**Background**

A tool rental firm hires out equipment to small fabrication shops and needs a benchtop welding positioner: a powered turntable that turns the work slowly under the torch and can be tilted. Hirers are often untrained. Units are knocked in vans, used among spatter and grinding dust, and serviced at the depot with hand tools.

**Goals**

- A 330 mm table that takes M12 clamping bolts and a three-bolt chuck.
- 0 to 5 rpm in both directions, started and stopped with both hands free. It stops when the operator lets go, and the work then stays put.
- 363 kg with the table level, centred within 50 mm of its axis.
- 125 kg at any tilt up to vertical, its centre of mass up to 50 mm in front of the table.
- Turning torque of 90 N m for out-of-balance work, and 140 N m to start it.
- Tilt from 45 degrees backward to 90 degrees forward, set by hand without tools. One hand locks it at any angle with no more than 100 N.
- Work 480 mm across turns freely with the table vertical.
- 300 A of welding current returns from the turning work without passing through bearings.

**Constraints**

- Table face no more than 530 mm above the bench when level.
- Feet within 450 mm front to back and 300 mm across, on a bench drilled for M12 bolts.
- No more than 60 kg, for two people to lift.
- 110 V supply from a NEMA 5-15 socket.
- 400 units a year. The maker is a steel fabricator with a small machine shop. It cuts no gears, and this volume doesn't justify press tools or metal dies.

## Design

**What the loads ask**

Two cases govern. Level, 363 kg weighs 3.56 kN and may sit 50 mm off the axis, which gives 178 N m. Vertical, 125 kg weighs 1.23 kN. An out-of-balance torque of 90 N m puts that weight 73 mm off the table's axis.

The tilt lock sees the vertical case. I get the table face 160 mm from the tilt axis, so the load sits 210 mm out, or 222 mm with the offset. That is 1.23 kN × 0.222 m = 273 N m. The table, the spindle and the rest of the head add about 22, so the lock must hold 295 N m.

**Two uprights rather than one arm**

A single arm leaves the table's front open. But with its pivot 100 mm to one side, the level load gives 3.56 kN × 0.15 m = 534 N m. Bearings 60 mm apart would then carry 8.9 kN each from that moment alone. Between two uprights, weight puts at most 3.4 kN on a pivot, so I take two.

The feet are 60 × 60 × 4 mm tube, 406 mm long and 258 mm over both. Vertical work 480 mm across needs 240 mm of radius above feet that are 65 mm high with their pads. I put the tilt axis at 334 mm. The level table then stands at 494 mm.

At vertical, the load hangs 3 mm past the feet's front ends, so each pad has a 13 mm hole for an M12 bench bolt.

**Thin plate made stiff**

Each upright is 5 mm S235, laser cut and bent to a channel 195 mm deep with 26 mm flanges. Where both flanges run, its second moment against sideways bending is about 39,000 mm⁴. A flat 10 mm plate has 16,250. Neither needs a press tool.

A welded 5 mm doubler at the top gives the pivot pin 10 mm of seat and its M6 screws 10 mm of thread. A strip does the same for the tie bars' seats at the bottom. Three 20 mm bars, 200 mm long, join the frames. Pin seats and threads are cut after welding, because the welds pull the plates.

**Pivots that can live with welded frames**

The pins are C45 stubs, 25 mm across, in flanged bronze bushes. A level load 50 mm to the front also loads the clamp, by 178 N m / 0.066 m = 2.7 kN. The right pin takes this with its share of the weight, up to about 5.3 kN over 10 mm of bush, or 21 N/mm², where slow-turning phosphor bronze takes about 40. Each has a ball oiler in its outer face. The cradle has 3 mm of side play at the left bush, to take up plate thickness and weld pull. The clamp draws it to the right, so the play doesn't show at the torch.

**Holding the tilt with one hand**

A worm drive on the tilt would hold by itself. At 295 N m it needs a reducer of about size 90, near 13 kg, and the machine would pass 60 kg. I use a friction clamp.

A stud in the cheek passes through an arc slot at 66 mm radius. At about 100 mm of arm, 100 N on the lever gives 10 N m. With a needle thrust bearing under the lever, an M12 thread turns this into about 9 kN. Steel on both faces, at 0.15 friction, would hold only 9 kN × 0.30 × 0.066 m = 178 N m. So the inner face is a 50 mm disc of brake lining, friction 0.4, and the total is 9 kN × 0.55 × 0.066 m = 330 N m. The slot's ends are the tilt stops.

**Turning slowly, and staying put**

A high-ratio planetary motor alone would be driven back by 90 N m when the power goes, and would need a brake. A single-start worm locks itself. The maker cuts no gears, so I buy a sealed size-50 worm reducer, 60:1, and a 120 W, 1,800 rpm DC motor with a 6:1 planetary head: 1,800 / 360 = 5 rpm.

The motor gives 0.64 N m. Through 6:1 at 90% and 60:1 at 50%, that is about 100 N m. From rest, at the 3.15 A current limit and 38% worm efficiency, I expect 145 N m.

Worm and wheel axes are 50 mm apart. I centre this distance between the uprights: the table axis lies 25 mm to the right and the motor 25 mm to the left. The 90 mm motor then clears the left flanges by 14 mm.

**One bearing for the table**

Two spaced bearings need height, and height lengthens the tilt lever. One sealed double-row angular-contact bearing, 45 × 85 × 30.2 mm, takes weight and moment and needs no setting. At vertical it sees 1.23 kN × 0.143 m = 176 N m. Its load lines meet the axis about 50 mm apart, so the more loaded row carries some 4.1 kN. The level case is worse: 178 N m puts 3.6 kN sideways on each row, and one row takes the 3.56 kN of weight as well. A row's static rating is above 15 kN.

It sits in a turned C45 housing, sunk into a 20 mm S355 cradle top between two 10 mm cheeks. The spindle's 25 mm tail floats in the reducer's hollow shaft, and the reducer hangs on a forked 5 mm plate, so the reducer lines itself up with the spindle before it is tightened.

The table is sand-cast iron, 16 mm thick, with six 14 mm slots. With 363 kg spread round its rim, bending at the slots' inner ends is about 31 N/mm², or 50 if the load sits 50 mm off centre. Grade 200 grey iron breaks at about 180 in this thickness, 3.6 times that. The model names no grade yet, so the drawing must.

**Getting 300 A off a turning table**

A copper-graphite brush, 60 × 12 mm, rubs on a turned band of the table's hub: 300 / 720 = 0.42 A/mm². A 50 mm² braid leads to an M10 stud, where the work lead belongs. A phenolic block insulates the holder.

Untrained hirers will still clamp that lead to the frame or the bench. If the table were joined to the spindle, 300 A would then cross the bearing. So a 2 mm glass-epoxy disc lies between hub and spindle, and cupped bushes of the same stuff insulate the four table screws. A misplaced lead then strikes no arc. The spindle has no nose, which would need insulating too; the bushes centre the table within 0.4 mm.

Tightened to 20 N m, each M10 screw pulls about 10 kN. The joint then holds 4 × 10 kN × 0.15 × 0.036 m = 216 N m by friction, against 145 at a start. At vertical the weight brings the worst screw's share to 1.34 of its 1.5 kN, so the pull lost as the laminate creeps must be worked out. The bushes carry about 135 N/mm² under the heads, where such laminate bears some 350.

The hub is 44 mm high. That lifts the brush past the spindle's 13 mm flange and leaves 25 mm above the brush parts for the nuts of the work's bolts. With the disc, the table stands 15 mm higher than with a brush on the flange. With 1.23 kN of work and 0.11 kN of table, this costs 1.34 kN × 0.015 m = 20 N m of the tilt load.

**Control and leads**

The box hangs on the left upright. Its ends are welded on and its lid lies on foam, against conductive dust. A cam switch sets the direction and a knob the speed. The board holds the armature voltage less its resistive drop, so that speed stays up under load. A guarded pedal runs the table. Let go, its relay cuts the supply and lays the motor on a brake resistor. The motor lead hangs in a free loop behind the frame, long enough for the tilt.

**Building and servicing it**

The side frames and cradle are welded, bored and painted. The insulating disc and the spindle are laid on the upturned table and screwed down through the bushes. The spindle is then pressed into the bearing and held by a circlip. The reducer slides on from below. The left frame takes the tie bars and one pin, then the cradle, then the right frame and second pin. The tie screws are tightened last, with the pins in line. The box follows. Motor, lever and board come off with hand tools.

**Check against the brief**

- Table and fixings: met. Alternate slots take a three-bolt chuck.
- Speed: met at 5 rpm by ratio. Steadiness at the slow end is to be tested.
- Hands-free running, and stopping on release: met by the pedal. Whether the worm creeps under vibration is to be tested.
- 363 kg and 125 kg: pivots, bearing and table hold by calculation. The cradle top's narrow front strip reaches about 170 N/mm², so a proof load is to be tested. S235 this thick yields at 225, only 1.3 times that, so the top is S355: 345 / 170 = 2.0.
- 90 and 140 N m: about 100 and 145 expected, to be tested. Starts exceed the reducer's 100 N m rating for a moment. Its maker must be asked whether it stands that; if not, a larger size is needed.
- Tilt range, set by hand: missed for heavy work. The slot allows 135 degrees, but nothing carries the load while the tilt is set. Whether the tilt screw called for below reaches both ends is to be worked out.
- Lock: at full forward tilt the disc overhangs the doubler's top by 10 mm, which leaves about 310 N m. The load of 295 N m asks 295 / 310 × 100 = 95 N, to be tested. Oil on the disc would weaken the hold.
- 480 mm work: met. The nearest foot leaves about 570 mm.
- Height 494 mm, and feet 406 × 258 mm: met.
- Mass: 54.5 kg. The tilt screw, the fixed return lead and any larger brush or reducer come on top, so the 60 kg limit is still to be shown.
- Supply: met, 160 W at 110 V.
- 300 A return: not shown. Copper-graphite usually runs at up to about 0.25 A/mm², so 0.42 needs a larger brush unless the welding duty allows it, and brush heating is to be tested. The insulated table keeps the current out of the bearing, wherever the work lead is clamped. But only 1.3 mm of air lies between the table screws' heads and the bearing housing. Whether conductive dust or a TIG set's high-frequency start bridges it is to be tested, and so is the disc's 2 mm edge, where the brush sheds its own dust. If either is bridged, the gaps must grow. With the lead misplaced, a touch of the electrode also puts work and table at the welding set's no-load voltage against the frame, and someone who holds both can get a shock. Hirers must be told to clamp the lead to the stud. Untrained ones may not, so a return lead fixed to the stud must be added.
- Dust: the box is closed, but the tilt joint has no seals and relies on oiling. A seal ring at each bush must be added, also to keep oil off the disc.
- Van knocks and spatter: not shown. Shock on the overhung motor must be worked out, and its lead needs a sleeve.
- Making: met without press tools, metal dies or gear cutting, as plates are laser cut and bent, the table is sand-cast and the gears are bought.

With the clamp loose, nothing but the operator or a hoist holds heavy work, and tight it holds only 310 / 295 = 1.05 times the load. I don't accept that: a bought self-locking screw with a handwheel must set and hold the tilt, and the clamp only steady it. A straight screw has little leverage near the ends of 135 degrees, and the lever, the box and the upper tie bar crowd it. Its size, reach and room are to be worked out, within what the other additions leave of the last 5 kg.

One more weak spot stays open. The table's screws are reached only with the spindle out, so changing a damaged table means stripping the head and pressing the spindle from its bearing. The hire firm must be asked whether its depot can do that; if not, the screws must be made reachable from outside. At full backward tilt the uprights' corners stay 32 mm from the table's underside, so bolts that pass the brush parts pass there too.

The model that follows still lacks the tilt screw, the fixed return lead and the seal rings. No unit should go out on hire until they are in.

design.py (build123d, millimetres) builds the pieces and their assembly, and ends with product, the parts list, where each made piece names the folder of its shop programs. Its other words: bodies: what moves as one, the first standing still; joins: how the copies of a body hold; joints: a tree, each at 0 in the pose drawn; after: joints that move first; holds_by: the pair that keeps a setting, or hand, or load; stops: copies that meet at the end of a range; couples: gears, screws, belts and cables; springs: their two ends; cables: drawn only; order: each copy with the way it comes from, and how far; show: about six seconds of the product at work; comes_out: pulls right out; carries: the load of its use; yearly: how many are made in a year; spec: the ratings, loads, sizes and flows of such a product; drives: what moves each axis; tools: tool points with their payload; unit: two parts of one bought reducer or screw. Part 1 of 3:

FILE: design.py
"""Benchtop welding positioner: 330 mm table, 0 to 5 rpm, tilted and clamped by hand through 135 degrees."""

import math

from build123d import *


# ---- Axes. The cradle's own frame has x along the tilt axis, y toward the motor and z toward the table.
PIVOT_Y, PIVOT_Z = 4, 334  # the tilt axis, from the middle of the feet and from the bench
TILT = 46
TILT_BACK, TILT_FORWARD = -45, 90
SPINDLE_X = 25  # the middle between the uprights lies halfway from the spindle to the worm, and so the spindle is off it
TABLE_FACE = 160  # above the tilt axis
TABLE_TURN = -32
FLAT_LOAD, TILTED_LOAD = 363, 125  # kg, with the table flat and at any tilt up to vertical

# ---- Side frames. Their plates are drawn about the tilt axis, x to the rear and y up
FOOT_L, FOOT_W, FOOT_WALL, FOOT_R, FOOT_MITRE = 406, 60, 4, 6, 45
FOOT_X = 99
PAD_L = 70
BENCH_HOLE, BENCH_HOLE_Y = 13, 184  # for the M12 bolts that hold it down under a full load
PLATE, PLATE_BEND = 5, 5  # thickness of pads, uprights and doublers; inside radius of the bends
FRAME_X = 110  # outer face of an upright
UPRIGHT_FRONT, UPRIGHT_REAR, UPRIGHT_TOP, UPRIGHT_R = -90, 105, 83, 50
UPRIGHT_FOOT = PLATE + FOOT_W - PIVOT_Z
FLANGE_W, FLANGE_TOP, FLANGE_TOP_LOW = 26, -26, -112  # the left upright's rear flange ends lower
RELIEF_W, RELIEF_DEEP = 4, 3  # bend relief above each flange, wide enough for the laser
DOUBLER_INSET, DOUBLER_TOP, DOUBLER_R, DOUBLER_FOOT = 11, 81, 45, -104
STRIP_H = 50
TIE_D, TIE_SCREW, TIE_THREAD = 20, 8, 18
TIE_BARS = [(-28, -83), (-64, -247), (79, -247)]
FRAME_GAP = 2 * (FRAME_X - 2 * PLATE)
BEAD_LEG, BEAD_L, PAD_WELD_L = 4, 22, 60  # MAG welds: the stitches, and the seam along each side of a pad
OUTER_STITCHES, INNER_STITCHES = (-40, 61), (-64, 8, 80)
CLEARANCE = {3: 3.4, 4: 4.5, 5: 5.5, 6: 6.6, 8: 9, 10: 11}  # ISO 273, medium
PITCH, TAP_DRILL = {4: 0.7, 5: 0.8, 6: 1, 8: 1.25, 10: 1.5, 12: 1.75}, {4: 3.3, 5: 4.2, 6: 5, 8: 6.8, 10: 8.5}  # ISO 261, coarse
WASHERS = {4: (4.3, 9, 0.8), 5: (5.3, 10, 1), 6: (6.4, 12, 1.6), 8: (8.4, 16, 1.6), 10: (10.5, 20, 2)}  # ISO 7089: bore, outside, thickness
NUTS = {4: (7, 3.2), 10: (16, 8.4)}  # ISO 4032: across flats, height
SERRATED = {4: (4.3, 8, 0.8), 5: (5.3, 10, 1.5)}  # DIN 6798 A: bore, outside, height as tightened
SPIGOT_PLAY, SEAT_PLAY, LEAD_IN = 0.04, 0.02, 0.8

# ---- Tilt joint
PIVOT_D, PIVOT_PLAY, JOURNAL_PLAY = 25, 0.04, 0.12  # play in the upright, and in the bush, whose bore closes by 0.05 as it is pressed in
PIVOT_FLANGE_D, PIVOT_FLANGE_T = 60, 6
PIVOT_SCREW, PIVOT_SCREW_R = 6, 24
PIVOT_L = 24  # stub behind the flange
OILER_D, OILER_L, OILWAY, OILWAY_AT = 6, 6, 3, 18  # ball oiler, and its passage to the journal
BUSH_D, BUSH_L, BUSH_PRESS, BUSH_FLANGE_D, BUSH_FLANGE_T = 32, 9.5, 0.06, 39, 1.5
SIDE_PLAY = 3  # at the left bush; it takes up the plates' thickness and the pull of the welds

# ---- Tilt clamp. The lever draws the cradle's friction disc against the bare inside of the right doubler, and its washer against the upright.
CLAMP_R, CLAMP_SLOT, CLAMP_STUD = 66, 17, 16
SLOT_SHORT = math.degrees((CLAMP_SLOT - CLAMP_STUD) / 2 / CLAMP_R)  # the stud meets the slot's ends at the ends of the tilt
DISC_D, DISC_BORE, DISC_T, DISC_SUNK, DISC_PLAY = 50, 17, 4, 1, 0.2  # bonded in a pocket of the right cheek, 20 mm from the oiled bush
STUD_HEAD_D, STUD_PRESS = 22, 0.05  # countersunk on the cheek's inside
STUD_SHOULDER, STUD_RELIEF_D, STUD_RELIEF_W = -2, 9.4, 3  # the shoulder ends within the slot, so that the washer can only bear on the upright
CLAMP_WASHER = (12.5, 30, 3.5)
LEVER_THREAD, LEVER_THREAD_L, LEVER_ENGAGED = 12, 18, 16
LEVER_COLLAR, LEVER_SEAT, LEVER_HUB, LEVER_HUB_TOP, LEVER_H, LEVER_W, LEVER_TIP_W = 22, 11, 29, 26, 48, 19, 14
LEVER_INSERT, LEVER_INSERT_AT = 16, 0.5  # it turns in the collar on a needle thrust bearing

# ---- Worm reducer, size 50, bought sealed and oiled for life in any position; about the spindle's axis and the worm's plane
CENTRES, RATIO = 50, 60  # single start: it locks itself
HOUSING_LEFT, HOUSING_RIGHT, HOUSING_Y, HOUSING_Z, HOUSING_FILLET = -84, 58, 60, 43.5, 1.5
RAIL_Z, RAIL_TOP, RAIL_LEFT, RAIL_RIGHT = 25, 42.5, -56, 28  # the four corner feet
DECK_Z, DECK_T, DRUM_R, BARREL_R = 32, 4.5, 51, 24
FIN_Z, FIN_T, FIN_Y = (-23, -12), 3.5, 58
PAD_CORNER, PAD_W, PAD_POCKET, PLUG_AT, PLUG_D = (-9, -7), 29, [(-6.5, -4.5), (2, -4.5), (2, 13), (-6.5, 7)], (11, 18), 10
FOOT_HOLE, FOOT_HOLE_DEEP, FOOT_HOLES = 8.5, 12, [(40, 35), (-64, 35)]
FOOT_POCKETS, POCKET_DEEP, POCKET_R = [[(47, 39.5), (55, 39.5), (55, 28), (43, 28)], [(-71, 39.5), (-81, 39.5), (-81, 28), (-68, 28)]], 6, 1
CAP_BOSS_AT, CAP_BOSS_R, CAP_BOSS_HOLE, WORM_CAP = 29, 6.5, 6, (40, 7)
HOUSING_PILOT, HOUSING_SCREW, HOUSING_SCREW_R, HOUSING_THREAD = 70, 8, 42.5, 12  # the flange on each side
HOLLOW_D, HOLLOW_L, HOLLOW_BORE, HOLLOW_KEYWAY = 40, 92, 25, 15.8
WORM_D, WORM_FRONT, WORM_END, WORM_SOCKET, WORM_COLLAR, WORM_COLLAR_AT = 25, -50, 72, 34, 32, 40
WHEEL_D, WHEEL_FACE, CHAMBER_D, CHAMBER_H, UNIT_PLAY = 82, 20, 88, 40, 0.1
MOTOR_FLANGE_T, MOTOR_FLANGE_R = 20, 8

# ---- Cradle. The top is welded in the step above each cheek and round its ends; the reducer's plate ties the cheeks below
CRADLE_T, CHEEK_T, CRADLE_UNDER = 20, 10, 47
CRADLE_TOP = CRADLE_UNDER + CRADLE_T
CRADLE_RIGHT, CRADLE_LEFT = FRAME_GAP / 2 - DISC_T + DISC_SUNK - CHEEK_T, SIDE_PLAY + BUSH_FLANGE_T + CHEEK_T - FRAME_GAP / 2  # inner faces of the cheeks
CHEEK_FRONT, CHEEK_LOW, CHEEK_HIGH = -60, -HOUSING_Z, 57
CHEEK_CORNERS = [(CHEEK_FRONT, CHEEK_LOW, 15), (56, CHEEK_LOW, 10), (93, -16, 28), (93, 18, 25), (78, CHEEK_HIGH, 5), (CHEEK_FRONT, CHEEK_HIGH, 3)]  # they pass the tie bar and the flanges
CRADLE_REAR, CRADLE_CORNER = 84, 10  # the top's front corners are cut off to pass the flanges
REDUCER_PLATE_W, PLATE_PILOT_PLAY, PLATE_SCREW, PLATE_THREAD, PLATE_SCREW_Y = 90, 0.4, 5, 12, (-30, 30)  # its forks let the reducer centre itself on the spindle

# ---- Spindle, in a sealed double-row angular-contact bearing that carries the table's weight and moment
BEARING_BORE, BEARING_D, BEARING_W, BEARING_AT = 45, 85, 30.2, 51.5  # 3209-2RS
BEARING_TOP = BEARING_AT + BEARING_W
SEAT_PRESS, BEARING_SHOULDER, BEARING_THROAT = 0.01, 52, 78  # k5 under the inner ring; the outer one slides into H7, between the cradle's step and the housing's lip
BOSS_D, BOSS_SHORT, BOSS_LIP, BOSS_FLANGE_D, BOSS_FLANGE_T = 95, 0.5, 2.5, 120, 10  # the bearing's housing
BEARING_SCREW, BEARING_SCREW_R, BEARING_SCREWS = 6, 54, 6
CIRCLIP_T, CIRCLIP_GROOVE, CIRCLIP_SLOT, CIRCLIP_W, CIRCLIP_LUG = 1.75, 42.5, 1.85, 4.7, 6.7  # DIN 471, 45
SPINDLE_END, SPINDLE_FLANGE_D, SPINDLE_FLANGE_T = -30, 96, 13
WHEEL_KEY, WHEEL_KEY_SUNK = (8, 7, 50), 4  # DIN 6885 A

# ---- Planetary gear motor, 90 mm flange: four M6 on a 104 mm circle, 15 mm keyed shaft in its middle
MOTOR_D, MOTOR_SCREW, MOTOR_SCREW_R = 90, 6, 52
GEARHEAD_L, MOTOR_BODY_END, MOTOR_END = 70, 183, 232
MOTOR_PILOT_D, MOTOR_PILOT_L, MOTOR_SHAFT_D, MOTOR_SHAFT_L = 40, 4, 15, 38
MOTOR_KEY, MOTOR_KEY_SUNK, MOTOR_KEY_AT, MOTOR_KEYWAY = (5, 5, 20), 3, -20, 9.8
MOTOR_BRUSH_AT, MOTOR_BRUSH_PAD, MOTOR_BRUSH_TOP, MOTOR_BRUSH_D = 208, 30, 47, 22
MOTOR_LEAD_AT, MOTOR_LEAD_TURN, MOTOR_LEAD_D, MOTOR_LEAD_IN = 206, 8, 6, 18
MOTOR_RPM, GEARHEAD_RATIO = 1800, 6

# ---- Table
TABLE_D, TABLE_T, TABLE_HUB_D, TABLE_HUB_H, TABLE_BORE, TABLE_EDGE = 330, 16, 100, 44, 30, 0.8
SLOTS, SLOT_W, SLOT_FROM, SLOT_TO = 6, 14, 59, 142  # for M12 bolts; every second slot takes a three-bolt chuck
TABLE_DRAFT, TABLE_FILLET = 1.5, 3  # of the hub
TABLE_SCREW, TABLE_SCREW_R, TABLE_SCREWS, TABLE_COUNTERSINK = 10, 36, 4, 12
TABLE_SCREW_L, TABLE_SCREW_HEAD, TABLE_COUNTERBORE_D, TABLE_COUNTERBORE = 25, (16, 6, 7), 19.6, 8  # DIN 7984: head, its height and key; sunk in the spindle's flange
TABLE_INSULATION, BRUSH_BAND = 2, 14  # disc between spindle and hub; height of the hub's turned band, where the brush rubs
SCREW_BUSH_BORE, SCREW_BUSH_D, SCREW_BUSH_IN, SCREW_BUSH_OUT, SCREW_BUSH_T, SCREW_BUSH_PLAY = 10.5, 12.5, 16.6, 19.4, 1.5, 0.2  # they insulate the table's screws from the spindle
SPINDLE_TOP = TABLE_FACE - TABLE_T - TABLE_HUB_H - TABLE_INSULATION  # the face that carries the table

# ---- Welding-current brush on the table's hub, 300 A
# Nothing of it comes within 25 mm of the table's underside, where the nuts of the work's bolts pass
BRUSH_W, BRUSH_T, BRUSH_BACK, BRUSH_PLAY = 60, 12, 87, 0.2
HOLDER_W, HOLDER_FRONT, HOLDER_REAR, HOLDER_H, HOLDER_POCKET_END = 96, 62, 128, 17, 105
HOLDER_SCREW, HOLDER_SCREWS, HOLDER_COUNTERBORE_D, HOLDER_COUNTERBORE = 6, [(-39, 94), (39, 94)], 11, 6.5
INSULATOR_T, INSULATOR_SCREWS, INSULATOR_COUNTERBORE, INSULATOR_COUNTERBORE_D = 33.5, [(-16, 75), (16, 75)], 26, 13
BRAID_D, BRAID_WAY = 9.5, 12  # 50 mm2; it leaves to the rear, under the sweep of the work's bolts
SPRING_WIRE, SPRING_D, SPRING_COILS, SPRING_FREE, SPRING_X = 1.2, 11, 7, 29, 18
RETURN_STUD, RETURN_STUD_L, RETURN_STUD_IN, RETURN_THREAD, RETURN_AT = 10, 45, 13, 16, 116
LUG_T, LUG_W, LUG_L, LUG_TUBE, LUG_BARREL = 2.6, 18.5, 46, 12.4, 18  # 50 mm2, M10

# ---- Control box, drawn on the upright's face: x to the front, y up, z outward. Its length
# Front and rear are TIG-welded all round on a folded channel, and the lid lies on foam
BOX_L, BOX_H, BOX_W, SHEET, SHEET_BEND = 170, 140, 100, 1.5, 1.5
BOX_Y, BOX_Z = 1, 170
LIP_W, LID_R, GASKET_T, GASKET_SQUEEZE, GASKET_END_W, GASKET_R = 16, 1.5, 3, 1, 8, 3
BOX_SCREW, BOX_SCREWS = 5, [(x, y) for x in (-66, 66) for y in (-48, 48)]
LID_SCREW, LID_SCREWS, CLINCH_HOLE = 4, [(x, y) for x in (-65, 65) for y in (-60.5, 60.5)], 5.4
SELECTOR_AT, SPEED_AT = (21, 65), (-30, 65)  # y and z on the front
SELECTOR_W, SELECTOR_T, SELECTOR_HOLES, SELECTOR_HOLE, SELECTOR_BODY, SELECTOR_DEEP = 48, 6, 36, 10, 43, 48.5
POT_D, POT_DEEP, POT_BUSH, POT_HOLE, POT_TAB, POT_TAB_HOLE, POT_SHAFT, POT_L = 24, 10, 8, 8.3, 11.5, 3, 6, 15
DIAL_W, DIAL_H, DIAL_T, DIAL_RISE = 38, 26, 0.5, 6
KNOB_SKIRT, KNOB_D, KNOB_H, KNOB_CAP, KNOB_LIFT = 27, 23, 17, 17, 1.5
GLAND_D, CONDUIT_GLAND_D, GLAND_PLAY = 16, 20, 0.2
MOTOR_GLAND_AT, PEDAL_GLAND_AT, CORD_GLAND_AT = (26, 28), (-38, 28), (-42, 72)  # y and z on the rear
FUSE_AT, FUSE_D, FUSE_HOLE = (-4, 72), 12, 12.2
MAINS_SWITCH_AT, MAINS_SWITCH_CUT = (36, 72), (22, 19.2)
EARTH_AT, LID_EARTH_AT = (-68, -6), (10, -30)
EARTH_STUD, EARTH_STUD_L, EARTH_FLANGE_D, EARTH_FLANGE_T, TERMINAL_T = 4, 16, 5.5, 1, 0.8  # ISO 13918 PT
BOARD_L, BOARD_W, BOARD_T, BOARD_HOLE, BOARD_X, BOARD_LIFT, STANDOFF_D = 130, 106, 1.6, 3.2, 10, 10, 4.2
BOARD_HOLES = [(x, y) for x in (-60, 40) for y in (-48, 48)]  # from the board's middle; a driver reaches them past the switches
MAINS_PLUG, SELECTOR_PLUG, MOTOR_PLUG = (-58, 30), (14.5, 10), (25, 14)  # middles of the board's six keyed sockets, no two alike
PEDAL_PLUG, INTERLOCK_PLUG, POT_PLUG = (-46, -45), (-33, -45), (14, -47)
POWER_PITCH, SIGNAL_PITCH, INTERLOCK_PITCH = 3.96, 2.5, 2  # JST VH, whose mains socket has its middle pin left out; JST XH; JST PH
CORD_D, CONDUIT_D, WIRE_D, SIGNAL_D = 7.8, 13, 2, 1.3

# ---- Guarded pedal, drawn from the middle of the hood's mouth with y inward
PEDAL_AT, PEDAL_TURN, PEDAL_FOOT, PEDAL_L = (-307, -185, 0), 35.5, 4, 188
HOOD_WALL, HOOD_L, HOOD_SKIRT_L, HOOD_JOINT = 3.5, 105, 154, 56
HOOD_MOUTH, HOOD_BACK = (74, 68.5, 114, 43, 128), (69, 62, 98, 42, 113)  # half widths at foot and shoulder, shoulder's height, half width and height of the roof
PEDAL_BASE_T, PEDAL_CASE_W, PEDAL_CASE_FRONT = 8, 80, 112
TREADLE_PIVOT, TREADLE_SWING, TREADLE_TOP = (122, 28), 6, 49
PEDAL_SPRING_Y, PEDAL_SPRING_D, PEDAL_SPRING_WIRE, PEDAL_SPRING_L = 76, 18, 2, 31

LOW, HIGH = (Align.CENTER, Align.CENTER, Align.MIN), (Align.CENTER, Align.CENTER, Align.MAX)


def polar(radius, degrees):
    return radius * math.cos(math.radians(degrees)), radius * math.sin(math.radians(degrees))


def ring_of(radius, count, start=0):
    return [polar(radius, start + 360 * k / count) for k in range(count)]


PIVOT_SCREWS = ring_of(PIVOT_SCREW_R, 3, 90)
HOUSING_SCREWS = ring_of(HOUSING_SCREW_R, 4, 45)
MOTOR_SCREWS = ring_of(MOTOR_SCREW_R, 4, 45)
BEARING_HOLES = ring_of(BEARING_SCREW_R, BEARING_SCREWS)
TABLE_HOLES = ring_of(TABLE_SCREW_R, TABLE_SCREWS)
PLATE_SCREWS = [(x - SPINDLE_X, y) for x in (CRADLE_RIGHT + CHEEK_T / 2, CRADLE_LEFT - CHEEK_T / 2) for y in PLATE_SCREW_Y]
STANDOFFS = [(BOARD_X + x, y) for x, y in BOARD_HOLES]
BOX_TAPS = [(BOX_Y - PIVOT_Y - x, BOX_Z - PIVOT_Z + y) for x, y in BOX_SCREWS]
SELECTOR_SCREWS = [(x * SELECTOR_HOLES / 2, y * SELECTOR_HOLES / 2) for x in (-1, 1) for y in (-1, 1)]


def section_of(outline):
    """The half section of a round piece, from (diameter, z) corners."""
    with BuildSketch(Plane.XZ) as half:
        Polygon(*[(d / 2, z) for d, z in outline], align=None)
    return half.sketch


def turned(outline):
    with BuildPart() as piece:
        revolve(section_of(outline), Axis.Z)
    return piece.part


def circles(piece, d):
    """The round edges of that diameter, from the lowest up."""
    return piece.edges().filter_by(GeomType.CIRCLE).filter_by(lambda edge: abs(edge.radius - d / 2) < 0.001).sort_by(Axis.Z)


def drilled_depth(d, thread):
    return thread + 2 * PITCH[d]


def tapped_hole(d, thread):
    """A blind thread, with its tap drill running on past it."""
    Hole(d / 2, thread)
    Hole(TAP_DRILL[d] / 2, drilled_depth(d, thread))


def rounded(corners):
    """A flat outline from (x, y, radius) corners."""
    with BuildSketch() as outline:
        Polygon(*[(x, y) for x, y, _ in corners], align=None)
        for x, y, radius in corners:
            if radius:
                fillet(outline.vertices().sort_by_distance((x, y, 0))[0], radius)
    return outline.sketch


def bent_edge(thick, radius, leg):
    """Section of a square bend that leaves the origin along x, outer face down, and ends leg above that face."""
    with BuildSketch() as section:
        with Locations((0, radius + thick)):
            Circle(radius + thick)
            Circle(radius, mode=Mode.SUBTRACT)
        Rectangle(radius + thick, radius + thick, align=Align.MIN, mode=Mode.INTERSECT)
        if leg > radius + thick:
            with Locations((radius, radius + thick)):
                Rectangle(thick, leg - radius - thick, align=Align.MIN)
    return section.sketch


# ======== Side frames

def make_foot():
    slope = math.tan(math.radians(FOOT_MITRE)) * FOOT_W
    with BuildPart() as foot:
        with BuildSketch(Plane.XZ):
            RectangleRounded(FOOT_W, FOOT_W, FOOT_R)
            RectangleRounded(FOOT_W - 2 * FOOT_WALL, FOOT_W - 2 * FOOT_WALL, FOOT_R - FOOT_WALL, mode=Mode.SUBTRACT)
        extrude(amount=FOOT_L / 2, both=True)
        with BuildSketch(Plane.YZ):
            Polygon((-FOOT_L / 2, -FOOT_W / 2), (FOOT_L / 2, -FOOT_W / 2), (FOOT_L / 2 - slope, FOOT_W / 2), (slope - FOOT_L / 2, FOOT_W / 2), align=None)
        extrude(amount=FOOT_W, both=True, mode=Mode.INTERSECT)
        with Locations((0, -BENCH_HOLE_Y, 0), (0, BENCH_HOLE_Y, 0)):
            Cylinder(BENCH_HOLE / 2, FOOT_W, align=HIGH, mode=Mode.SUBTRACT)
    return foot.part


def pad_flat():
    with BuildSketch() as flat:
        with Locations((0, FOOT_L / 2 - BENCH_HOLE_Y - PAD_L / 2)):
            RectangleRounded(FOOT_W, PAD_L, 1)
        Circle(BENCH_HOLE / 2, mode=Mode.SUBTRACT)
    return flat.sketch


def make_foot_pad():
    with BuildPart() as pad:
        extrude(pad_flat(), PLATE)
    return pad.part


def clamp_slot(wide=CLAMP_SLOT):
    with BuildSketch() as slot:
        SlotArc(CenterArc((0, 0), CLAMP_R, TILT_BACK + SLOT_SHORT, TILT_FORWARD - TILT_BACK - 2 * SLOT_SHORT, mode=Mode.PRIVATE), wide)
    return slot.sketch


def flange_tops(right):
    """Each flange as its way (-1 front, 1 rear), where its bend starts, and its top."""
    outer = PLATE + PLATE_BEND
    return [(-1, UPRIGHT_FRONT + outer, FLANGE_TOP), (1, UPRIGHT_REAR - outer, FLANGE_TOP if right else FLANGE_TOP_LOW)]


def upright_web(right):
    with BuildSketch() as web:
        add(rounded([(UPRIGHT_FRONT, UPRIGHT_FOOT, 0), (UPRIGHT_REAR, UPRIGHT_FOOT, 0), (UPRIGHT_REAR, UPRIGHT_TOP, UPRIGHT_R), (UPRIGHT_FRONT, UPRIGHT_TOP, UPRIGHT_R)]))
        for way, start, top in flange_tops(right):
            with Locations((start + way * FLANGE_W / 2, UPRIGHT_FOOT)):  # this strip goes into the bend
                Rectangle(FLANGE_W, top - UPRIGHT_FOOT + RELIEF_W / 2, align=(Align.CENTER, Align.MIN), mode=Mode.SUBTRACT)
            with Locations((start + way * (FLANGE_W / 2 - RELIEF_DEEP), top + RELIEF_W / 2)):
                SlotOverall(FLANGE_W, RELIEF_W, mode=Mode.SUBTRACT)
        with Locations(*TIE_BARS):
            Circle(CLEARANCE[TIE_SCREW] / 2, mode=Mode.SUBTRACT)
        if right:
            add(clamp_slot(), mode=Mode.SUBTRACT)
    return web.sketch


def pivot_holes():
    """The pin's seat and its three threads, cut through upright and doubler after welding; each screw holds by 10 mm in the two."""
    with BuildSketch() as holes:
        Circle(PIVOT_D / 2)
        with Locations(*PIVOT_SCREWS):
            Circle(PIVOT_SCREW / 2)
    return holes.sketch


def upright(right):
    inward = -1 if right else 1
    with BuildPart() as channel:
        extrude(upright_web(right), PLATE, dir=(0, 0, inward))
        for way, start, top in flange_tops(right):
            with BuildSketch(Plane((start, UPRIGHT_FOOT, 0), (way, 0, 0), (0, -way * inward, 0))):
                add(bent_edge(PLATE, PLATE_BEND, FLANGE_W))
            extrude(amount=top - UPRIGHT_FOOT, dir=(0, 1, 0))
        extrude(pivot_holes(), PLATE, both=True, mode=Mode.SUBTRACT)
        chamfer(circles(channel, PIVOT_D)[-1 if right else 0], 0.5)
        if not right:
            with Locations(*BOX_TAPS):
                Hole(BOX_SCREW / 2)
    return channel.part


def make_right_upright():
    return upright(True)


def make_left_upright():
    return upright(False)


def doubler_flat(right):
    front, rear = UPRIGHT_FRONT + DOUBLER_INSET, UPRIGHT_REAR - DOUBLER_INSET
    with BuildSketch() as flat:
        add(rounded([(front, DOUBLER_FOOT, 2), (rear, DOUBLER_FOOT, 2), (rear, DOUBLER_TOP, DOUBLER_R), (front, DOUBLER_TOP, DOUBLER_R)]))
        with Locations(TIE_BARS[0]):
            Circle(CLEARANCE[TIE_SCREW] / 2, mode=Mode.SUBTRACT)
        if right:
            add(clamp_slot(), mode=Mode.SUBTRACT)
    return flat.sketch


def doubler(right):
    with BuildPart() as plate:
        extrude(doubler_flat(right), PLATE)
        extrude(pivot_holes(), PLATE, mode=Mode.SUBTRACT)
    return plate.part


def make_right_doubler():
    return doubler(True)


def make_left_doubler():
    return doubler(False)


def strip_flat():
    with BuildSketch() as flat:
        with Locations(((UPRIGHT_FRONT + UPRIGHT_REAR) / 2, UPRIGHT_FOOT + STRIP_H / 2)):
            RectangleRounded(UPRIGHT_REAR - UPRIGHT_FRONT - 2 * DOUBLER_INSET, STRIP_H, 2)
        with Locations(*TIE_BARS[1:]):
            Circle(CLEARANCE[TIE_SCREW] / 2, mode=Mode.SUBTRACT)
    return flat.sketch


def make_lower_strip():
    with BuildPart() as strip:
        extrude(strip_flat(), PLATE)
    return strip.part


def make_tie_bar():
    with BuildPart() as bar:
        Cylinder(TIE_D / 2, FRAME_GAP)
        chamfer(bar.edges().filter_by(GeomType.CIRCLE), 0.5)
        with Locations(Pos(0, 0, FRAME_GAP / 2), Location((0, 0, -FRAME_GAP / 2), (180, 0, 0))):
            tapped_hole(TIE_SCREW, TIE_THREAD)
    return bar.part


def make_weld_bead():
    """A fillet along x, in the corner between y = 0 and z = 0."""
    with BuildPart() as bead:
        with BuildSketch():
            SlotOverall(BEAD_L, 2 * BEAD_LEG)
            split(bisect_by=Plane.ZX)
        revolve(axis=Axis.X, revolution_arc=90)
    return bead.part


def make_pad_weld():
    """It fills the groove between a foot's round corner and the pad; drawn about the foot's middle, on the pad's top."""
    with BuildPart() as seam:
        with BuildSketch(Plane.XZ):
            with Locations((FOOT_W / 2, 0)):
                Rectangle(BEAD_LEG, BEAD_LEG, align=(Align.MAX, Align.MIN))
            with Locations((FOOT_W / 2 - FOOT_R, FOOT_R)):
                Circle(FOOT_R, mode=Mode.SUBTRACT)
        extrude(amount=PAD_WELD_L / 2, both=True)
    return seam.part


# ======== Tilt joint

PIN_SEAT, PIN_JOURNAL = PIVOT_D - PIVOT_PLAY, PIVOT_D - JOURNAL_PLAY
PIN_OUTLINE = [(PIN_JOURNAL - 2 * LEAD_IN, -PIVOT_L), (PIN_JOURNAL, LEAD_IN - PIVOT_L), (PIN_JOURNAL, -2 * PLATE), (PIN_SEAT, 0.5 - 2 * PLATE), (PIN_SEAT, 0), (PIVOT_FLANGE_D, 0),
               (PIVOT_FLANGE_D, PIVOT_FLANGE_T - 0.5), (PIVOT_FLANGE_D - 1, PIVOT_FLANGE_T)]


def make_pivot_pin():
    with BuildPart() as pin:
        revolve(section_of([(0, -PIVOT_L), *PIN_OUTLINE, (0, PIVOT_FLANGE_T)]), Axis.Z)
        with Locations(*PIVOT_SCREWS):
            Hole(CLEARANCE[PIVOT_SCREW] / 2)
        with Locations((0, 0, PIVOT_FLANGE_T)):
            Hole(OILER_D / 2, OILER_L)
            pilot = OILER_D - 0.2
            add(turned([(0, 0), (pilot, 0), (pilot, -OILER_L - 1), (0, -OILER_L - 1 - 0.3 * pilot)]), mode=Mode.SUBTRACT)
            Hole(OILWAY / 2, PIVOT_FLANGE_T + OILWAY_AT + OILWAY)
        with Locations(Location((0, 0, -OILWAY_AT), (-90, 0, 0))):
            Cylinder(OILWAY / 2, PIVOT_D, align=LOW, mode=Mode.SUBTRACT)
    return pin.part


BUSH_OUTLINE = [(BUSH_D - 1, -BUSH_L), (BUSH_D + BUSH_PRESS, 1 - BUSH_L), (BUSH_D + BUSH_PRESS, 0), (BUSH_FLANGE_D, 0), (BUSH_FLANGE_D, BUSH_FLANGE_T)]
BUSH_BORE = [(PIVOT_D + 2 * LEAD_IN, BUSH_FLANGE_T), (PIVOT_D, BUSH_FLANGE_T - LEAD_IN), (PIVOT_D, -BUSH_L)]


def make_pivot_bush():
    return turned(BUSH_OUTLINE + BUSH_BORE)


STUD_IN, STUD_OUT = CRADLE_RIGHT - FRAME_X, CLAMP_WASHER[2] + LEVER_INSERT_AT + LEVER_ENGAGED  # z = 0 is the upright's outer face
STUD_SEAT, STUD_SEAT_END = CLAMP_STUD + STUD_PRESS, STUD_IN + CHEEK_T - DISC_SUNK
STUD_OUTLINE = [(STUD_HEAD_D, STUD_IN - 0.5), (STUD_HEAD_D, STUD_IN), (STUD_SEAT, STUD_IN + (STUD_HEAD_D - STUD_SEAT) / 2), (STUD_SEAT, STUD_SEAT_END), (CLAMP_STUD - SPIGOT_PLAY, STUD_SEAT_END + 1),
                (CLAMP_STUD - SPIGOT_PLAY, STUD_SHOULDER - 0.5), (CLAMP_STUD - 1, STUD_SHOULDER), (LEVER_THREAD, STUD_SHOULDER), (LEVER_THREAD, STUD_OUT - 1.2), (LEVER_THREAD - 2.4, STUD_OUT)]


def make_clamp_stud():
    """Its head takes the lever's pull, and its plain shank meets the slot's ends."""
    with BuildPart() as stud:
        revolve(section_of([(0, STUD_OUTLINE[0][1]), *STUD_OUTLINE, (0, STUD_OUT)]), Axis.Z)
        with BuildSketch(Plane.XY.offset(STUD_SHOULDER)):  # the lever's thread runs out here
            Circle(LEVER_THREAD / 2)
            Circle(STUD_RELIEF_D / 2, mode=Mode.SUBTRACT)
        extrude(amount=STUD_RELIEF_W, mode=Mode.SUBTRACT)
    return stud.part


def cheek_flat():
    return rounded(CHEEK_CORNERS)


def cheek(right):
    with BuildPart() as plate:
        extrude(cheek_flat(), CHEEK_T)
        Hole(BUSH_D / 2)
        chamfer(circles(plate, BUSH_D)[-1 if right else 0], 0.5)
        with Locations(*[Location((y, CHEEK_LOW, CHEEK_T / 2), (90, 0, 0)) for y in PLATE_SCREW_Y]):
            tapped_hole(PLATE_SCREW, PLATE_THREAD)
        if right:
            with Locations((CLAMP_R, 0, CHEEK_T)):
                Hole((DISC_D + DISC_PLAY) / 2, DISC_SUNK)
            with Locations(Location((CLAMP_R, 0, 0), (180, 0, 0))):
                CounterSinkHole(CLAMP_STUD / 2, STUD_HEAD_D / 2, counter_sink_angle=90)
    return plate.part


def make_right_cheek():
    return cheek(True)


def make_left_cheek():
    return cheek(False)


def cradle_top_flat():
    """About the spindle's axis."""
    with BuildSketch() as flat:
        with Locations((CRADLE_LEFT - SPINDLE_X, CHEEK_FRONT)):
            Rectangle(CRADLE_RIGHT - CRADLE_LEFT, CRADLE_REAR - CHEEK_FRONT, align=Align.MIN)
        chamfer(flat.vertices().group_by(Axis.Y)[0], CRADLE_CORNER)
    return flat.sketch


def make_cradle_top():
    with BuildPart() as top:
        extrude(cradle_top_flat(), CRADLE_T)
        with Locations((0, 0, CRADLE_T)):
            CounterBoreHole(BEARING_THROAT / 2, BOSS_D / 2, CRADLE_TOP - BEARING_AT)
        chamfer(circles(top, BOSS_D)[-1], LEAD_IN)
        with Locations(*BEARING_HOLES):
            Hole(BEARING_SCREW / 2)
        with Locations(*INSULATOR_SCREWS):
            Hole(HOLDER_SCREW / 2)
    return top.part


def reducer_plate_flat():
    """About the spindle's axis."""
    with BuildSketch() as flat:
        with Locations(((CRADLE_RIGHT + CRADLE_LEFT) / 2 - SPINDLE_X, 0)):
            RectangleRounded(CRADLE_RIGHT - CRADLE_LEFT + 2 * CHEEK_T, REDUCER_PLATE_W, 3)
        Circle((HOUSING_PILOT + PLATE_PILOT_PLAY) / 2, mode=Mode.SUBTRACT)
        with Locations(*[(x + math.copysign(CHEEK_T / 2 - 1, x), y) for x, y in PLATE_SCREWS]):
            SlotCenterToCenter(CHEEK_T, CLEARANCE[PLATE_SCREW] + 0.5, mode=Mode.SUBTRACT)
    return flat.sketch


def make_reducer_plate():
    with BuildPart() as plate:
        extrude(reducer_plate_flat(), PLATE)
        with Locations(*HOUSING_SCREWS):
            Hole(CLEARANCE[HOUSING_SCREW] / 2)
    return plate.part


def make_clamp_lever():
    """Its collar bears on z = 0."""
    with BuildPart() as handle:
        with BuildSketch(Plane.XZ):  # the arm rises away from the upright and ends in a thumb stop
            add(rounded([(0, 27, 0), (87, 59, 2), (91, 55, 2), (108, 61, 10), (114, 75, 4), (82, 69.5, 40), (0, LEVER_H - 2, 0)]))
        extrude(amount=LEVER_W, both=True)
        with BuildSketch():
            Polygon((0, -LEVER_W / 2), (115, -LEVER_TIP_W / 2), (115, LEVER_TIP_W / 2), (0, LEVER_W / 2), align=None)
        extrude(amount=2 * LEVER_H, mode=Mode.INTERSECT)
        flanks = handle.faces().filter_by(lambda face: abs(face.normal_at().Y) > 0.9)
        fillet([edge for face in flanks for edge in face.edges() if edge.center().X > 1], 1.5)
        with Locations(*[Location((98, y, 72.4), (0, -10, 0)) for y in (-3, 0, 3)]):  # grip grooves
            Box(34, 1.2, 1.4, mode=Mode.SUBTRACT)
        with BuildSketch(Plane.XZ):
            add(rounded([(0, LEVER_SEAT, 0), (LEVER_HUB / 2, LEVER_SEAT, 1), (LEVER_HUB_TOP / 2, LEVER_H, 4), (0, LEVER_H, 0)]))
        revolve(axis=Axis.Z)
        with Locations((0, 0, LEVER_INSERT_AT)):
            Cylinder(LEVER_INSERT / 2, LEVER_SEAT, align=LOW)
            Cylinder(LEVER_THREAD / 2, LEVER_THREAD_L, align=LOW, mode=Mode.SUBTRACT)
        with Locations((0, 0, LEVER_H + 5)):
            CounterBoreHole(3, 7, 9, LEVER_H - LEVER_SEAT - 9)
    return handle.part


def make_lever_collar():
    return washer(LEVER_INSERT + UNIT_PLAY, LEVER_COLLAR, LEVER_SEAT)


def make_lever_screw():
    with BuildPart() as screw:
        with BuildSketch(Plane.XZ):
            add(rounded([(0, LEVER_SEAT + 14, 0), (2.9, LEVER_SEAT + 14, 0), (2.9, LEVER_H - 4, 0), (6.7, LEVER_H - 4, 0), (6.7, LEVER_H + 0.5, 1.5), (0, LEVER_H + 0.5, 0)]))
        revolve(axis=Axis.Z)
        with Locations(Pos(0, 0, LEVER_H + 0.5), Location((0, 0, LEVER_H + 0.5), (0, 0, 90))):
            Box(6, 1.2, 5, mode=Mode.SUBTRACT)
    return screw.part


# ======== Worm reducer. Its teeth, bearings and seals are left undrawn

CAP_BOSSES = [(x - CENTRES, z) for x, z in ring_of(CAP_BOSS_AT, 4, 45)]


def make_reducer_housing():
    on_end = lambda end, x, z: Location((x, end * HOUSING_Y, z), (-90 * end, 0, 0))
    with BuildPart() as housing:
        with BuildSketch(Plane.XZ) as section:
            for side in (-1, 1):  # a deck between two feet, above and below
                Polygon(*[(x, side * z) for x, z in [(HOUSING_LEFT, RAIL_Z), (RAIL_LEFT, RAIL_Z), (RAIL_LEFT, DECK_Z), (RAIL_RIGHT, DECK_Z), (RAIL_RIGHT, RAIL_Z), (HOUSING_RIGHT, RAIL_Z), (HOUSING_RIGHT, RAIL_TOP),
                                                     (RAIL_RIGHT, RAIL_TOP), (RAIL_RIGHT, DECK_Z + DECK_T), (RAIL_LEFT, DECK_Z + DECK_T), (RAIL_LEFT, RAIL_TOP), (HOUSING_LEFT, RAIL_TOP)][::side]], align=None)
            with Locations(PAD_CORNER):
                Rectangle(PAD_W, DECK_Z - PAD_CORNER[1], align=Align.MIN)
            with Locations((-CENTRES, 0)):
                Circle(BARREL_R)
            with Locations(*CAP_BOSSES):
                Circle(CAP_BOSS_R)
        extrude(amount=HOUSING_Y, both=True)
        with BuildSketch(Plane.XZ):
            with Locations(*[(0, z) for z in FIN_Z]):
                RectangleRounded(2 * RAIL_RIGHT - 4, FIN_T, HOUSING_FILLET)
        extrude(amount=FIN_Y, both=True)
        Cylinder(DRUM_R, 2 * HOUSING_Z)
        Cylinder((HOUSING_PILOT - SPIGOT_PLAY) / 2, HOLLOW_L)
        chamfer(housing.faces().sort_by(Axis.Z)[0].edges() + housing.faces().sort_by(Axis.Z)[-1].edges(), LEAD_IN)
        Cylinder(CHAMBER_D / 2, CHAMBER_H, mode=Mode.SUBTRACT)
        Hole((HOLLOW_D + UNIT_PLAY) / 2)
        with Locations(Location((-CENTRES, 0, 0), (90, 0, 0))):
            Hole((WORM_D + UNIT_PLAY) / 2)
            Cylinder(WORM_COLLAR / 2 + 1, 2 * WORM_COLLAR_AT + UNIT_PLAY, mode=Mode.SUBTRACT)
        with Locations(*[Location((x, y, side * HOUSING_Z), (90 - 90 * side, 0, 0)) for side in (-1, 1) for x, y in HOUSING_SCREWS]):
            tapped_hole(HOUSING_SCREW, HOUSING_THREAD)
        with Locations(on_end(-1, -CENTRES, 0)):
            Hole(WORM_CAP[0] / 2, WORM_CAP[1])
        with Locations(*[on_end(-1, x, z) for x, z in CAP_BOSSES]):
            Hole(CAP_BOSS_HOLE / 2, FOOT_HOLE_DEEP)
        with Locations(*[on_end(end, *PLUG_AT) for end in (-1, 1)]):
            Hole(PLUG_D / 2, FOOT_HOLE_DEEP)
        with Locations(*[on_end(end, x, side * z) for end in (-1, 1) for x, z in FOOT_HOLES for side in (-1, 1)]):
            Hole(FOOT_HOLE / 2, FOOT_HOLE_DEEP)
        with BuildSketch(Plane.XZ.offset(HOUSING_Y)):
            add([rounded([(x, side * z, POCKET_R) for x, z in pocket[::-side]]) for pocket in FOOT_POCKETS for side in (-1, 1)])
            add(rounded([(x, z, POCKET_R) for x, z in PAD_POCKET]))
        extrude(amount=POCKET_DEEP, both=True, mode=Mode.SUBTRACT)
    return housing.part


def make_motor_flange():
    with BuildPart() as flange:
        with BuildSketch():
            RectangleRounded(MOTOR_D, MOTOR_D, MOTOR_FLANGE_R)
        extrude(amount=MOTOR_FLANGE_T)
        with Locations((0, 0, MOTOR_FLANGE_T)):
            CounterBoreHole((WORM_D + UNIT_PLAY) / 2, MOTOR_PILOT_D / 2, MOTOR_PILOT_L + 1)
        chamfer(circles(flange, MOTOR_PILOT_D)[-1], LEAD_IN)
        with Locations(*MOTOR_SCREWS):
            Hole(MOTOR_SCREW / 2)
    return flange.part


def make_worm():
    """Hardened and ground; drawn at its pitch diameter."""
    with BuildPart() as worm:
        with Locations((0, 0, WORM_FRONT)):
            Cylinder(WORM_D / 2, WORM_END - WORM_FRONT, align=LOW)
        with Locations((0, 0, WORM_COLLAR_AT - 3), (0, 0, 3 - WORM_COLLAR_AT)):
            Cylinder(WORM_COLLAR / 2, 6)
        with Locations((0, 0, WORM_END)):
            CounterSinkHole(MOTOR_SHAFT_D / 2, MOTOR_SHAFT_D / 2 + 0.5, WORM_SOCKET, 90)
            Box(MOTOR_KEYWAY, MOTOR_KEY[0], WORM_SOCKET, align=(Align.MIN, Align.CENTER, Align.MAX), mode=Mode.SUBTRACT)
    return worm.part


def make_worm_wheel():
    """A bronze rim on the hollow shaft; its throat wraps the worm."""
    with BuildPart() as wheel:
        with BuildSketch(Plane.XZ):
            Rectangle(WHEEL_D / 2, WHEEL_FACE, align=(Align.MIN, Align.CENTER))
            Rectangle(HOLLOW_D / 2 + 4, CHAMBER_H - UNIT_PLAY, align=(Align.MIN, Align.CENTER))
            Rectangle(HOLLOW_D / 2, HOLLOW_L, align=(Align.MIN, Align.CENTER))
            with Locations((CENTRES, 0)):
                Circle(WORM_D / 2 + UNIT_PLAY, mode=Mode.SUBTRACT)
        revolve(axis=Axis.Z)
        Hole(HOLLOW_BORE / 2)
        chamfer(circles(wheel, HOLLOW_BORE), LEAD_IN)
        Box(HOLLOW_KEYWAY, WHEEL_KEY[0], HOLLOW_L, align=(Align.MIN, Align.CENTER, Align.CENTER), mode=Mode.SUBTRACT)
    return wheel.part


def make_worm_cap():
    d, high = WORM_CAP
    return turned([(0, 0), (d - 1, 0), (d, 0.5), (d, high - 1), (d - 1, high), (d - 4, high), (d - 4, 1.5), (0, 1.5)])


def make_oil_plug():
    with BuildPart() as plug:
        revolve(section_of([(0, -8), (PLUG_D - 1.4, -8), (PLUG_D, -7.3), (PLUG_D, 0), (14, 0), (14, 2.5), (13, 3), (0, 3)]), Axis.Z)
        with BuildSketch(Plane.XY.offset(3)):
            RegularPolygon(2.5, 6, major_radius=False)
        extrude(amount=-5, mode=Mode.SUBTRACT)
    return plug.part


# ======== Spindle and table

BOSS_END, BOSS_TOP, BOSS_FLANGE_TOP = BEARING_AT + BOSS_SHORT, BEARING_TOP + BOSS_LIP, CRADLE_TOP + BOSS_FLANGE_T
BOSS_SPIGOT = [(BOSS_D - SPIGOT_PLAY - 2 * LEAD_IN, BOSS_END), (BOSS_D - SPIGOT_PLAY, BOSS_END + LEAD_IN), (BOSS_D - SPIGOT_PLAY, CRADLE_TOP), (BOSS_FLANGE_D, CRADLE_TOP)]
BOSS_CROWN = [(BOSS_FLANGE_D, BOSS_FLANGE_TOP), (BOSS_D, BOSS_FLANGE_TOP), (BOSS_D, BOSS_TOP - LEAD_IN), (BOSS_D - 2 * LEAD_IN, BOSS_TOP)]
BOSS_BORE = [(BEARING_THROAT, BOSS_TOP), (BEARING_THROAT, BEARING_TOP), (BEARING_D, BEARING_TOP), (BEARING_D, BOSS_END + LEAD_IN), (BEARING_D + 2 * LEAD_IN, BOSS_END)]


def make_bearing_housing():
    with BuildPart() as housing:
        revolve(section_of(BOSS_SPIGOT + BOSS_CROWN + BOSS_BORE), Axis.Z)
        with Locations(*BEARING_HOLES):
            Hole(CLEARANCE[BEARING_SCREW] / 2)
    return housing.part


SPINDLE_UNDER, SPINDLE_SEAT, SPINDLE_TAIL = SPINDLE_TOP - SPINDLE_FLANGE_T, BEARING_BORE + SEAT_PRESS, HOLLOW_BORE - SEAT_PLAY
SPINDLE_SHANK = [(SPINDLE_TAIL - 2 * LEAD_IN, SPINDLE_END), (SPINDLE_TAIL, SPINDLE_END + LEAD_IN), (SPINDLE_TAIL, CRADLE_UNDER), (SPINDLE_SEAT - 1, CRADLE_UNDER), (SPINDLE_SEAT, CRADLE_UNDER + 0.5), (SPINDLE_SEAT, BEARING_TOP),
                 (BEARING_SHOULDER, BEARING_TOP), (BEARING_SHOULDER, SPINDLE_UNDER), (SPINDLE_FLANGE_D - 1, SPINDLE_UNDER), (SPINDLE_FLANGE_D, SPINDLE_UNDER + 0.5)]


def make_spindle():
    """Its keyed tail floats in the reducer's hollow shaft."""
    with BuildPart() as spindle:
        revolve(section_of([(0, SPINDLE_END), *SPINDLE_SHANK, (SPINDLE_FLANGE_D, SPINDLE_TOP), (0, SPINDLE_TOP)]), Axis.Z)
        with BuildSketch(Plane.XY.offset(BEARING_AT)):  # groove of the circlip
            Circle(BEARING_BORE)
            Circle(CIRCLIP_GROOVE / 2, mode=Mode.SUBTRACT)
        extrude(amount=-CIRCLIP_SLOT, mode=Mode.SUBTRACT)
        with BuildSketch(Plane.YZ.offset(HOLLOW_BORE / 2 - WHEEL_KEY_SUNK)):
            SlotOverall(WHEEL_KEY[2], WHEEL_KEY[0], rotation=90)
        extrude(amount=WHEEL_KEY[1], mode=Mode.SUBTRACT)
        with Locations(*[Location((x, y, SPINDLE_UNDER), (180, 0, 0)) for x, y in TABLE_HOLES]):
            CounterBoreHole((SCREW_BUSH_D + SCREW_BUSH_PLAY) / 2, TABLE_COUNTERBORE_D / 2, TABLE_COUNTERBORE, SPINDLE_FLANGE_T)
    return spindle.part


def make_table_insulator():
    """It also closes the table's bore from below."""
    with BuildPart() as disc:
        Cylinder(TABLE_HUB_D / 2, TABLE_INSULATION, align=LOW)
        with Locations(*TABLE_HOLES):
            Hole(CLEARANCE[TABLE_SCREW] / 2)
    return disc.part


def make_screw_bush():
    """Its shoulder, z = 0, lies on the floor of the flange's counterbore; the cup below takes the screw's head."""
    low, high = -SCREW_BUSH_T - TABLE_SCREW_HEAD[1], SPINDLE_FLANGE_T - TABLE_COUNTERBORE - SCREW_BUSH_PLAY
    return turned([(SCREW_BUSH_BORE, -SCREW_BUSH_T), (SCREW_BUSH_IN, -SCREW_BUSH_T), (SCREW_BUSH_IN, low), (SCREW_BUSH_OUT, low), (SCREW_BUSH_OUT, 0), (SCREW_BUSH_D, 0), (SCREW_BUSH_D, high), (SCREW_BUSH_BORE, high)])


def make_table():
    """The face is z = 0."""
    with BuildPart() as table:
        with BuildSketch(Plane.XZ):
            hub_root = TABLE_HUB_D / 2 + (TABLE_HUB_H - BRUSH_BAND) * math.tan(math.radians(TABLE_DRAFT))
            add(rounded([(0, -TABLE_T - TABLE_HUB_H, 0), (TABLE_HUB_D / 2, -TABLE_T - TABLE_HUB_H, 0), (TABLE_HUB_D / 2, BRUSH_BAND - TABLE_T - TABLE_HUB_H, 0), (hub_root, -TABLE_T, TABLE_FILLET), (TABLE_D / 2, -TABLE_T, 0), (TABLE_D / 2, 0, 0), (0, 0, 0)]))
        revolve(axis=Axis.Z)
        Hole(TABLE_BORE / 2)
        chamfer(table.faces().sort_by(Axis.Z)[-1].edges() + table.faces().sort_by(Axis.Z)[0].inner_wires().edges(), TABLE_EDGE)
        with Locations(*TABLE_HOLES):
            CounterSinkHole(TABLE_SCREW / 2, TABLE_COUNTERSINK / 2, counter_sink_angle=90)
        with BuildSketch():
            with PolarLocations((SLOT_FROM + SLOT_TO) / 2, SLOTS):
                SlotCenterToCenter(SLOT_TO - SLOT_FROM, SLOT_W)
        extrude(amount=-TABLE_T - TABLE_FILLET, mode=Mode.SUBTRACT)
    return table.part


# ======== Welding-current brush, drawn about the spindle's axis

SPRING_SEATS = [Location((side * SPRING_X, BRUSH_BACK, BRUSH_T / 2), (-90, 0, 0)) for side in (-1, 1)]
RETURN_SEAT = Location((-HOLDER_W / 2, RETURN_AT, HOLDER_H / 2), (0, -90, 0))


def brush_block_flat():
    with BuildSketch() as flat:
        with Locations((0, (HOLDER_FRONT + HOLDER_REAR) / 2)):
            RectangleRounded(HOLDER_W, HOLDER_REAR - HOLDER_FRONT, 3)
    return flat.sketch


def make_brush_insulator():
    with BuildPart() as block:
        extrude(brush_block_flat(), INSULATOR_T)
        with Locations(*[(x, y, INSULATOR_T) for x, y in INSULATOR_SCREWS]):
            CounterBoreHole(CLEARANCE[HOLDER_SCREW] / 2, INSULATOR_COUNTERBORE_D / 2, INSULATOR_COUNTERBORE)
        with Locations(*HOLDER_SCREWS):  # behind the cradle's edge
            Hole(HOLDER_SCREW / 2)
    return block.part


def brush_pocket():
    side = (BRUSH_W + BRUSH_PLAY) / 2
    return rounded([(-side, HOLDER_FRONT - 10, 4), (side, HOLDER_FRONT - 10, 4), (side, HOLDER_POCKET_END, 4), (-side, HOLDER_POCKET_END, 4)])


def make_brush_holder():
    with BuildPart() as holder:
        extrude(brush_block_flat(), HOLDER_H)
        extrude(brush_pocket(), BRUSH_T + BRUSH_PLAY, mode=Mode.SUBTRACT)
        Box(BRAID_WAY, HOLDER_REAR, BRUSH_T + BRUSH_PLAY, align=(Align.CENTER, Align.MIN, Align.MIN), mode=Mode.SUBTRACT)
        with Locations(*[(x, y, HOLDER_H) for x, y in HOLDER_SCREWS]):
            CounterBoreHole(CLEARANCE[HOLDER_SCREW] / 2, HOLDER_COUNTERBORE_D / 2, HOLDER_COUNTERBORE)
        with Locations(RETURN_SEAT):
            tapped_hole(RETURN_STUD, RETURN_THREAD)
    return holder.part


def make_brush():
    with BuildPart() as brush:
        Box(BRUSH_W, BRUSH_BACK, BRUSH_T, align=(Align.CENTER, Align.MIN, Align.MIN))
        Cylinder(TABLE_HUB_D / 2, 4 * BRUSH_T, mode=Mode.SUBTRACT)
        with Locations(*SPRING_SEATS):
            Cylinder(SPRING_D / 2 - SPRING_WIRE - 0.1, 6, align=LOW)
    return brush.part


def make_brush_spring():
    return turned([(SPRING_D - 2 * SPRING_WIRE, 0), (SPRING_D, 0), (SPRING_D, HOLDER_POCKET_END - BRUSH_BACK), (SPRING_D - 2 * SPRING_WIRE, HOLDER_POCKET_END - BRUSH_BACK)])


def make_braid_lug():
    with BuildPart() as lug:
        with BuildSketch():
            Circle(LUG_W / 2)
            Rectangle(LUG_L - LUG_BARREL - LUG_W / 2 + 1, LUG_W, align=(Align.MIN, Align.CENTER))
            Circle(WASHERS[RETURN_STUD][0] / 2, mode=Mode.SUBTRACT)
        extrude(amount=LUG_T)
        with Locations(Location((LUG_L - LUG_W / 2, 0, LUG_TUBE / 2 + 0.1), (0, 90, 0))):
            Cylinder(LUG_TUBE / 2, LUG_BARREL, align=HIGH)
            Hole(LUG_TUBE / 2 - LUG_T / 2, LUG_BARREL - 3)
    return lug.part


# ======== Gear motor, drawn from its mounting face

def make_gearhead():
    with BuildPart() as gearhead:
        with BuildSketch():
            RectangleRounded(MOTOR_D, MOTOR_D, 8)
        extrude(amount=GEARHEAD_L)
        with BuildSketch(Plane.XY.offset(GEARHEAD_L - 10)):  # the joint with the motor's own flange
            Rectangle(2 * MOTOR_D, 2 * MOTOR_D)
            RectangleRounded(MOTOR_D - 1, MOTOR_D - 1, 7.5, mode=Mode.SUBTRACT)
        extrude(amount=-0.6, mode=Mode.SUBTRACT)
        Cylinder((MOTOR_PILOT_D - SPIGOT_PLAY) / 2, MOTOR_PILOT_L, align=HIGH)
        with Locations((0, 0, 20)):
            Cylinder(MOTOR_SHAFT_D / 2 + 0.05, 20 + MOTOR_PILOT_L, align=HIGH, mode=Mode.SUBTRACT)
            Cylinder(MOTOR_SHAFT_D + 0.1, 10, align=HIGH, mode=Mode.SUBTRACT)
        with Locations(*MOTOR_SCREWS):
            Hole(CLEARANCE[MOTOR_SCREW] / 2)
    return gearhead.part

def make_motor_shaft():
    with BuildPart() as shaft:
        revolve(section_of([(0, -MOTOR_SHAFT_L), (MOTOR_SHAFT_D - 2, -MOTOR_SHAFT_L), (MOTOR_SHAFT_D - SEAT_PLAY, 1 - MOTOR_SHAFT_L), (MOTOR_SHAFT_D - SEAT_PLAY, 10.05), (2 * MOTOR_SHAFT_D, 10.05), (2 * MOTOR_SHAFT_D, 19.95), (0, 19.95)]), Axis.Z)
        with BuildSketch(Plane.YZ.offset(MOTOR_SHAFT_D / 2 - MOTOR_KEY_SUNK)):
            with Locations((0, MOTOR_KEY_AT)):
                SlotOverall(MOTOR_KEY[2], MOTOR_KEY[0], rotation=90)
        extrude(amount=MOTOR_KEY[1], mode=Mode.SUBTRACT)
    return shaft.part


def make_motor_body():
    with BuildPart() as body:
        revolve(section_of([(0, GEARHEAD_L), (MOTOR_D, GEARHEAD_L), (MOTOR_D, MOTOR_BODY_END - 0.6), (MOTOR_D - 1.2, MOTOR_BODY_END), (0, MOTOR_BODY_END)]), Axis.Z)
        with Locations(Rot(0, 0, MOTOR_LEAD_TURN) * Pos(MOTOR_D / 2, 0, 0)):  # seam of the rolled tube
            Box(1, 0.6, MOTOR_BODY_END, align=LOW, mode=Mode.SUBTRACT)
    return body.part


MOTOR_BRUSH_PLACES = [Location((0, side * MOTOR_BRUSH_TOP, MOTOR_BRUSH_AT), (-90 * side, 0, 0)) for side in (-1, 1)]
MOTOR_LEAD_PLACE = Rot(0, 0, MOTOR_LEAD_TURN) * Location((MOTOR_D / 2, 0, MOTOR_LEAD_AT), (0, 90, 0))


def make_motor_end_cap():
    with BuildPart() as cap:
        with BuildSketch(Plane.XZ):
            add(rounded([(0, MOTOR_BODY_END, 0), (MOTOR_D / 2, MOTOR_BODY_END, 0.5), (MOTOR_D / 2, MOTOR_END, 4), (0, MOTOR_END, 0)]))
        revolve(axis=Axis.Z)
        with BuildSketch(Plane.XZ):  # pads for the two brush holders
            side, low, high = MOTOR_BRUSH_PAD / 2, MOTOR_BODY_END + 4, MOTOR_BRUSH_AT + MOTOR_BRUSH_PAD / 2 + 1
            add(rounded([(-side, low, 2), (side, low, 2), (side, high, side - 0.5), (-side, high, side - 0.5)]))
        extrude(amount=MOTOR_BRUSH_TOP, both=True)
        chamfer(cap.faces().sort_by(Axis.Y)[0].edges() + cap.faces().sort_by(Axis.Y)[-1].edges(), 1)
        with Locations(*MOTOR_BRUSH_PLACES):
            Hole(MOTOR_BRUSH_D / 2, 6)
        with Locations(MOTOR_LEAD_PLACE):
            Hole(MOTOR_LEAD_D / 2 + 2, 6)
            Hole(MOTOR_LEAD_D / 2, MOTOR_LEAD_IN)
    return cap.part


def make_motor_brush_cap():
    with BuildPart() as cap:
        revolve(section_of([(0, -6), (MOTOR_BRUSH_D, -6), (MOTOR_BRUSH_D, 0), (MOTOR_BRUSH_D - 6, 0), (MOTOR_BRUSH_D - 6, -1.5), (MOTOR_BRUSH_D - 8, -1.5),
                            (MOTOR_BRUSH_D - 8, -0.6), (MOTOR_BRUSH_D - 9, 0), (0, 0)]), Axis.Z)  # the screw cap stands in the holder's ring
        Box(10, 1.6, 5, mode=Mode.SUBTRACT)
    return cap.part


def make_motor_grommet():
    seat = MOTOR_LEAD_D + 4
    return turned([(MOTOR_LEAD_D, -6), (seat, -6), (seat, 0), (seat + 4, 0), (seat + 4, 3), (seat + 1, 5), (MOTOR_LEAD_D, 5)])


# ======== Control box

CHANNEL_L, BOX_DEEP, LID_AT = BOX_L - 2 * SHEET, BOX_W - SHEET - GASKET_T + GASKET_SQUEEZE, BOX_W - SHEET


def box_floor_holes():
    with BuildSketch() as holes:
        with Locations(*BOX_SCREWS):
            Circle(CLEARANCE[BOX_SCREW] / 2)
        with Locations(*STANDOFFS):
            Circle(STANDOFF_D / 2)
    return holes.sketch


def box_end_outline():
    """In y and z; it follows the channel's bends."""
    with BuildSketch() as outline:
        RectangleRounded(BOX_H, BOX_DEEP, SHEET + SHEET_BEND, align=(Align.CENTER, Align.MIN))
    return outline.sketch


def box_front_flat():
    with BuildSketch() as flat:
        add(box_end_outline())
        with Locations(SELECTOR_AT):
            Circle(SELECTOR_HOLE / 2, mode=Mode.SUBTRACT)
            with Locations(*SELECTOR_SCREWS):
                Circle(CLEARANCE[4] / 2, mode=Mode.SUBTRACT)
        with Locations(SPEED_AT):
            Circle(POT_HOLE / 2, mode=Mode.SUBTRACT)
            with Locations((0, -POT_TAB)):
                Circle(POT_TAB_HOLE / 2, mode=Mode.SUBTRACT)
    return flat.sketch
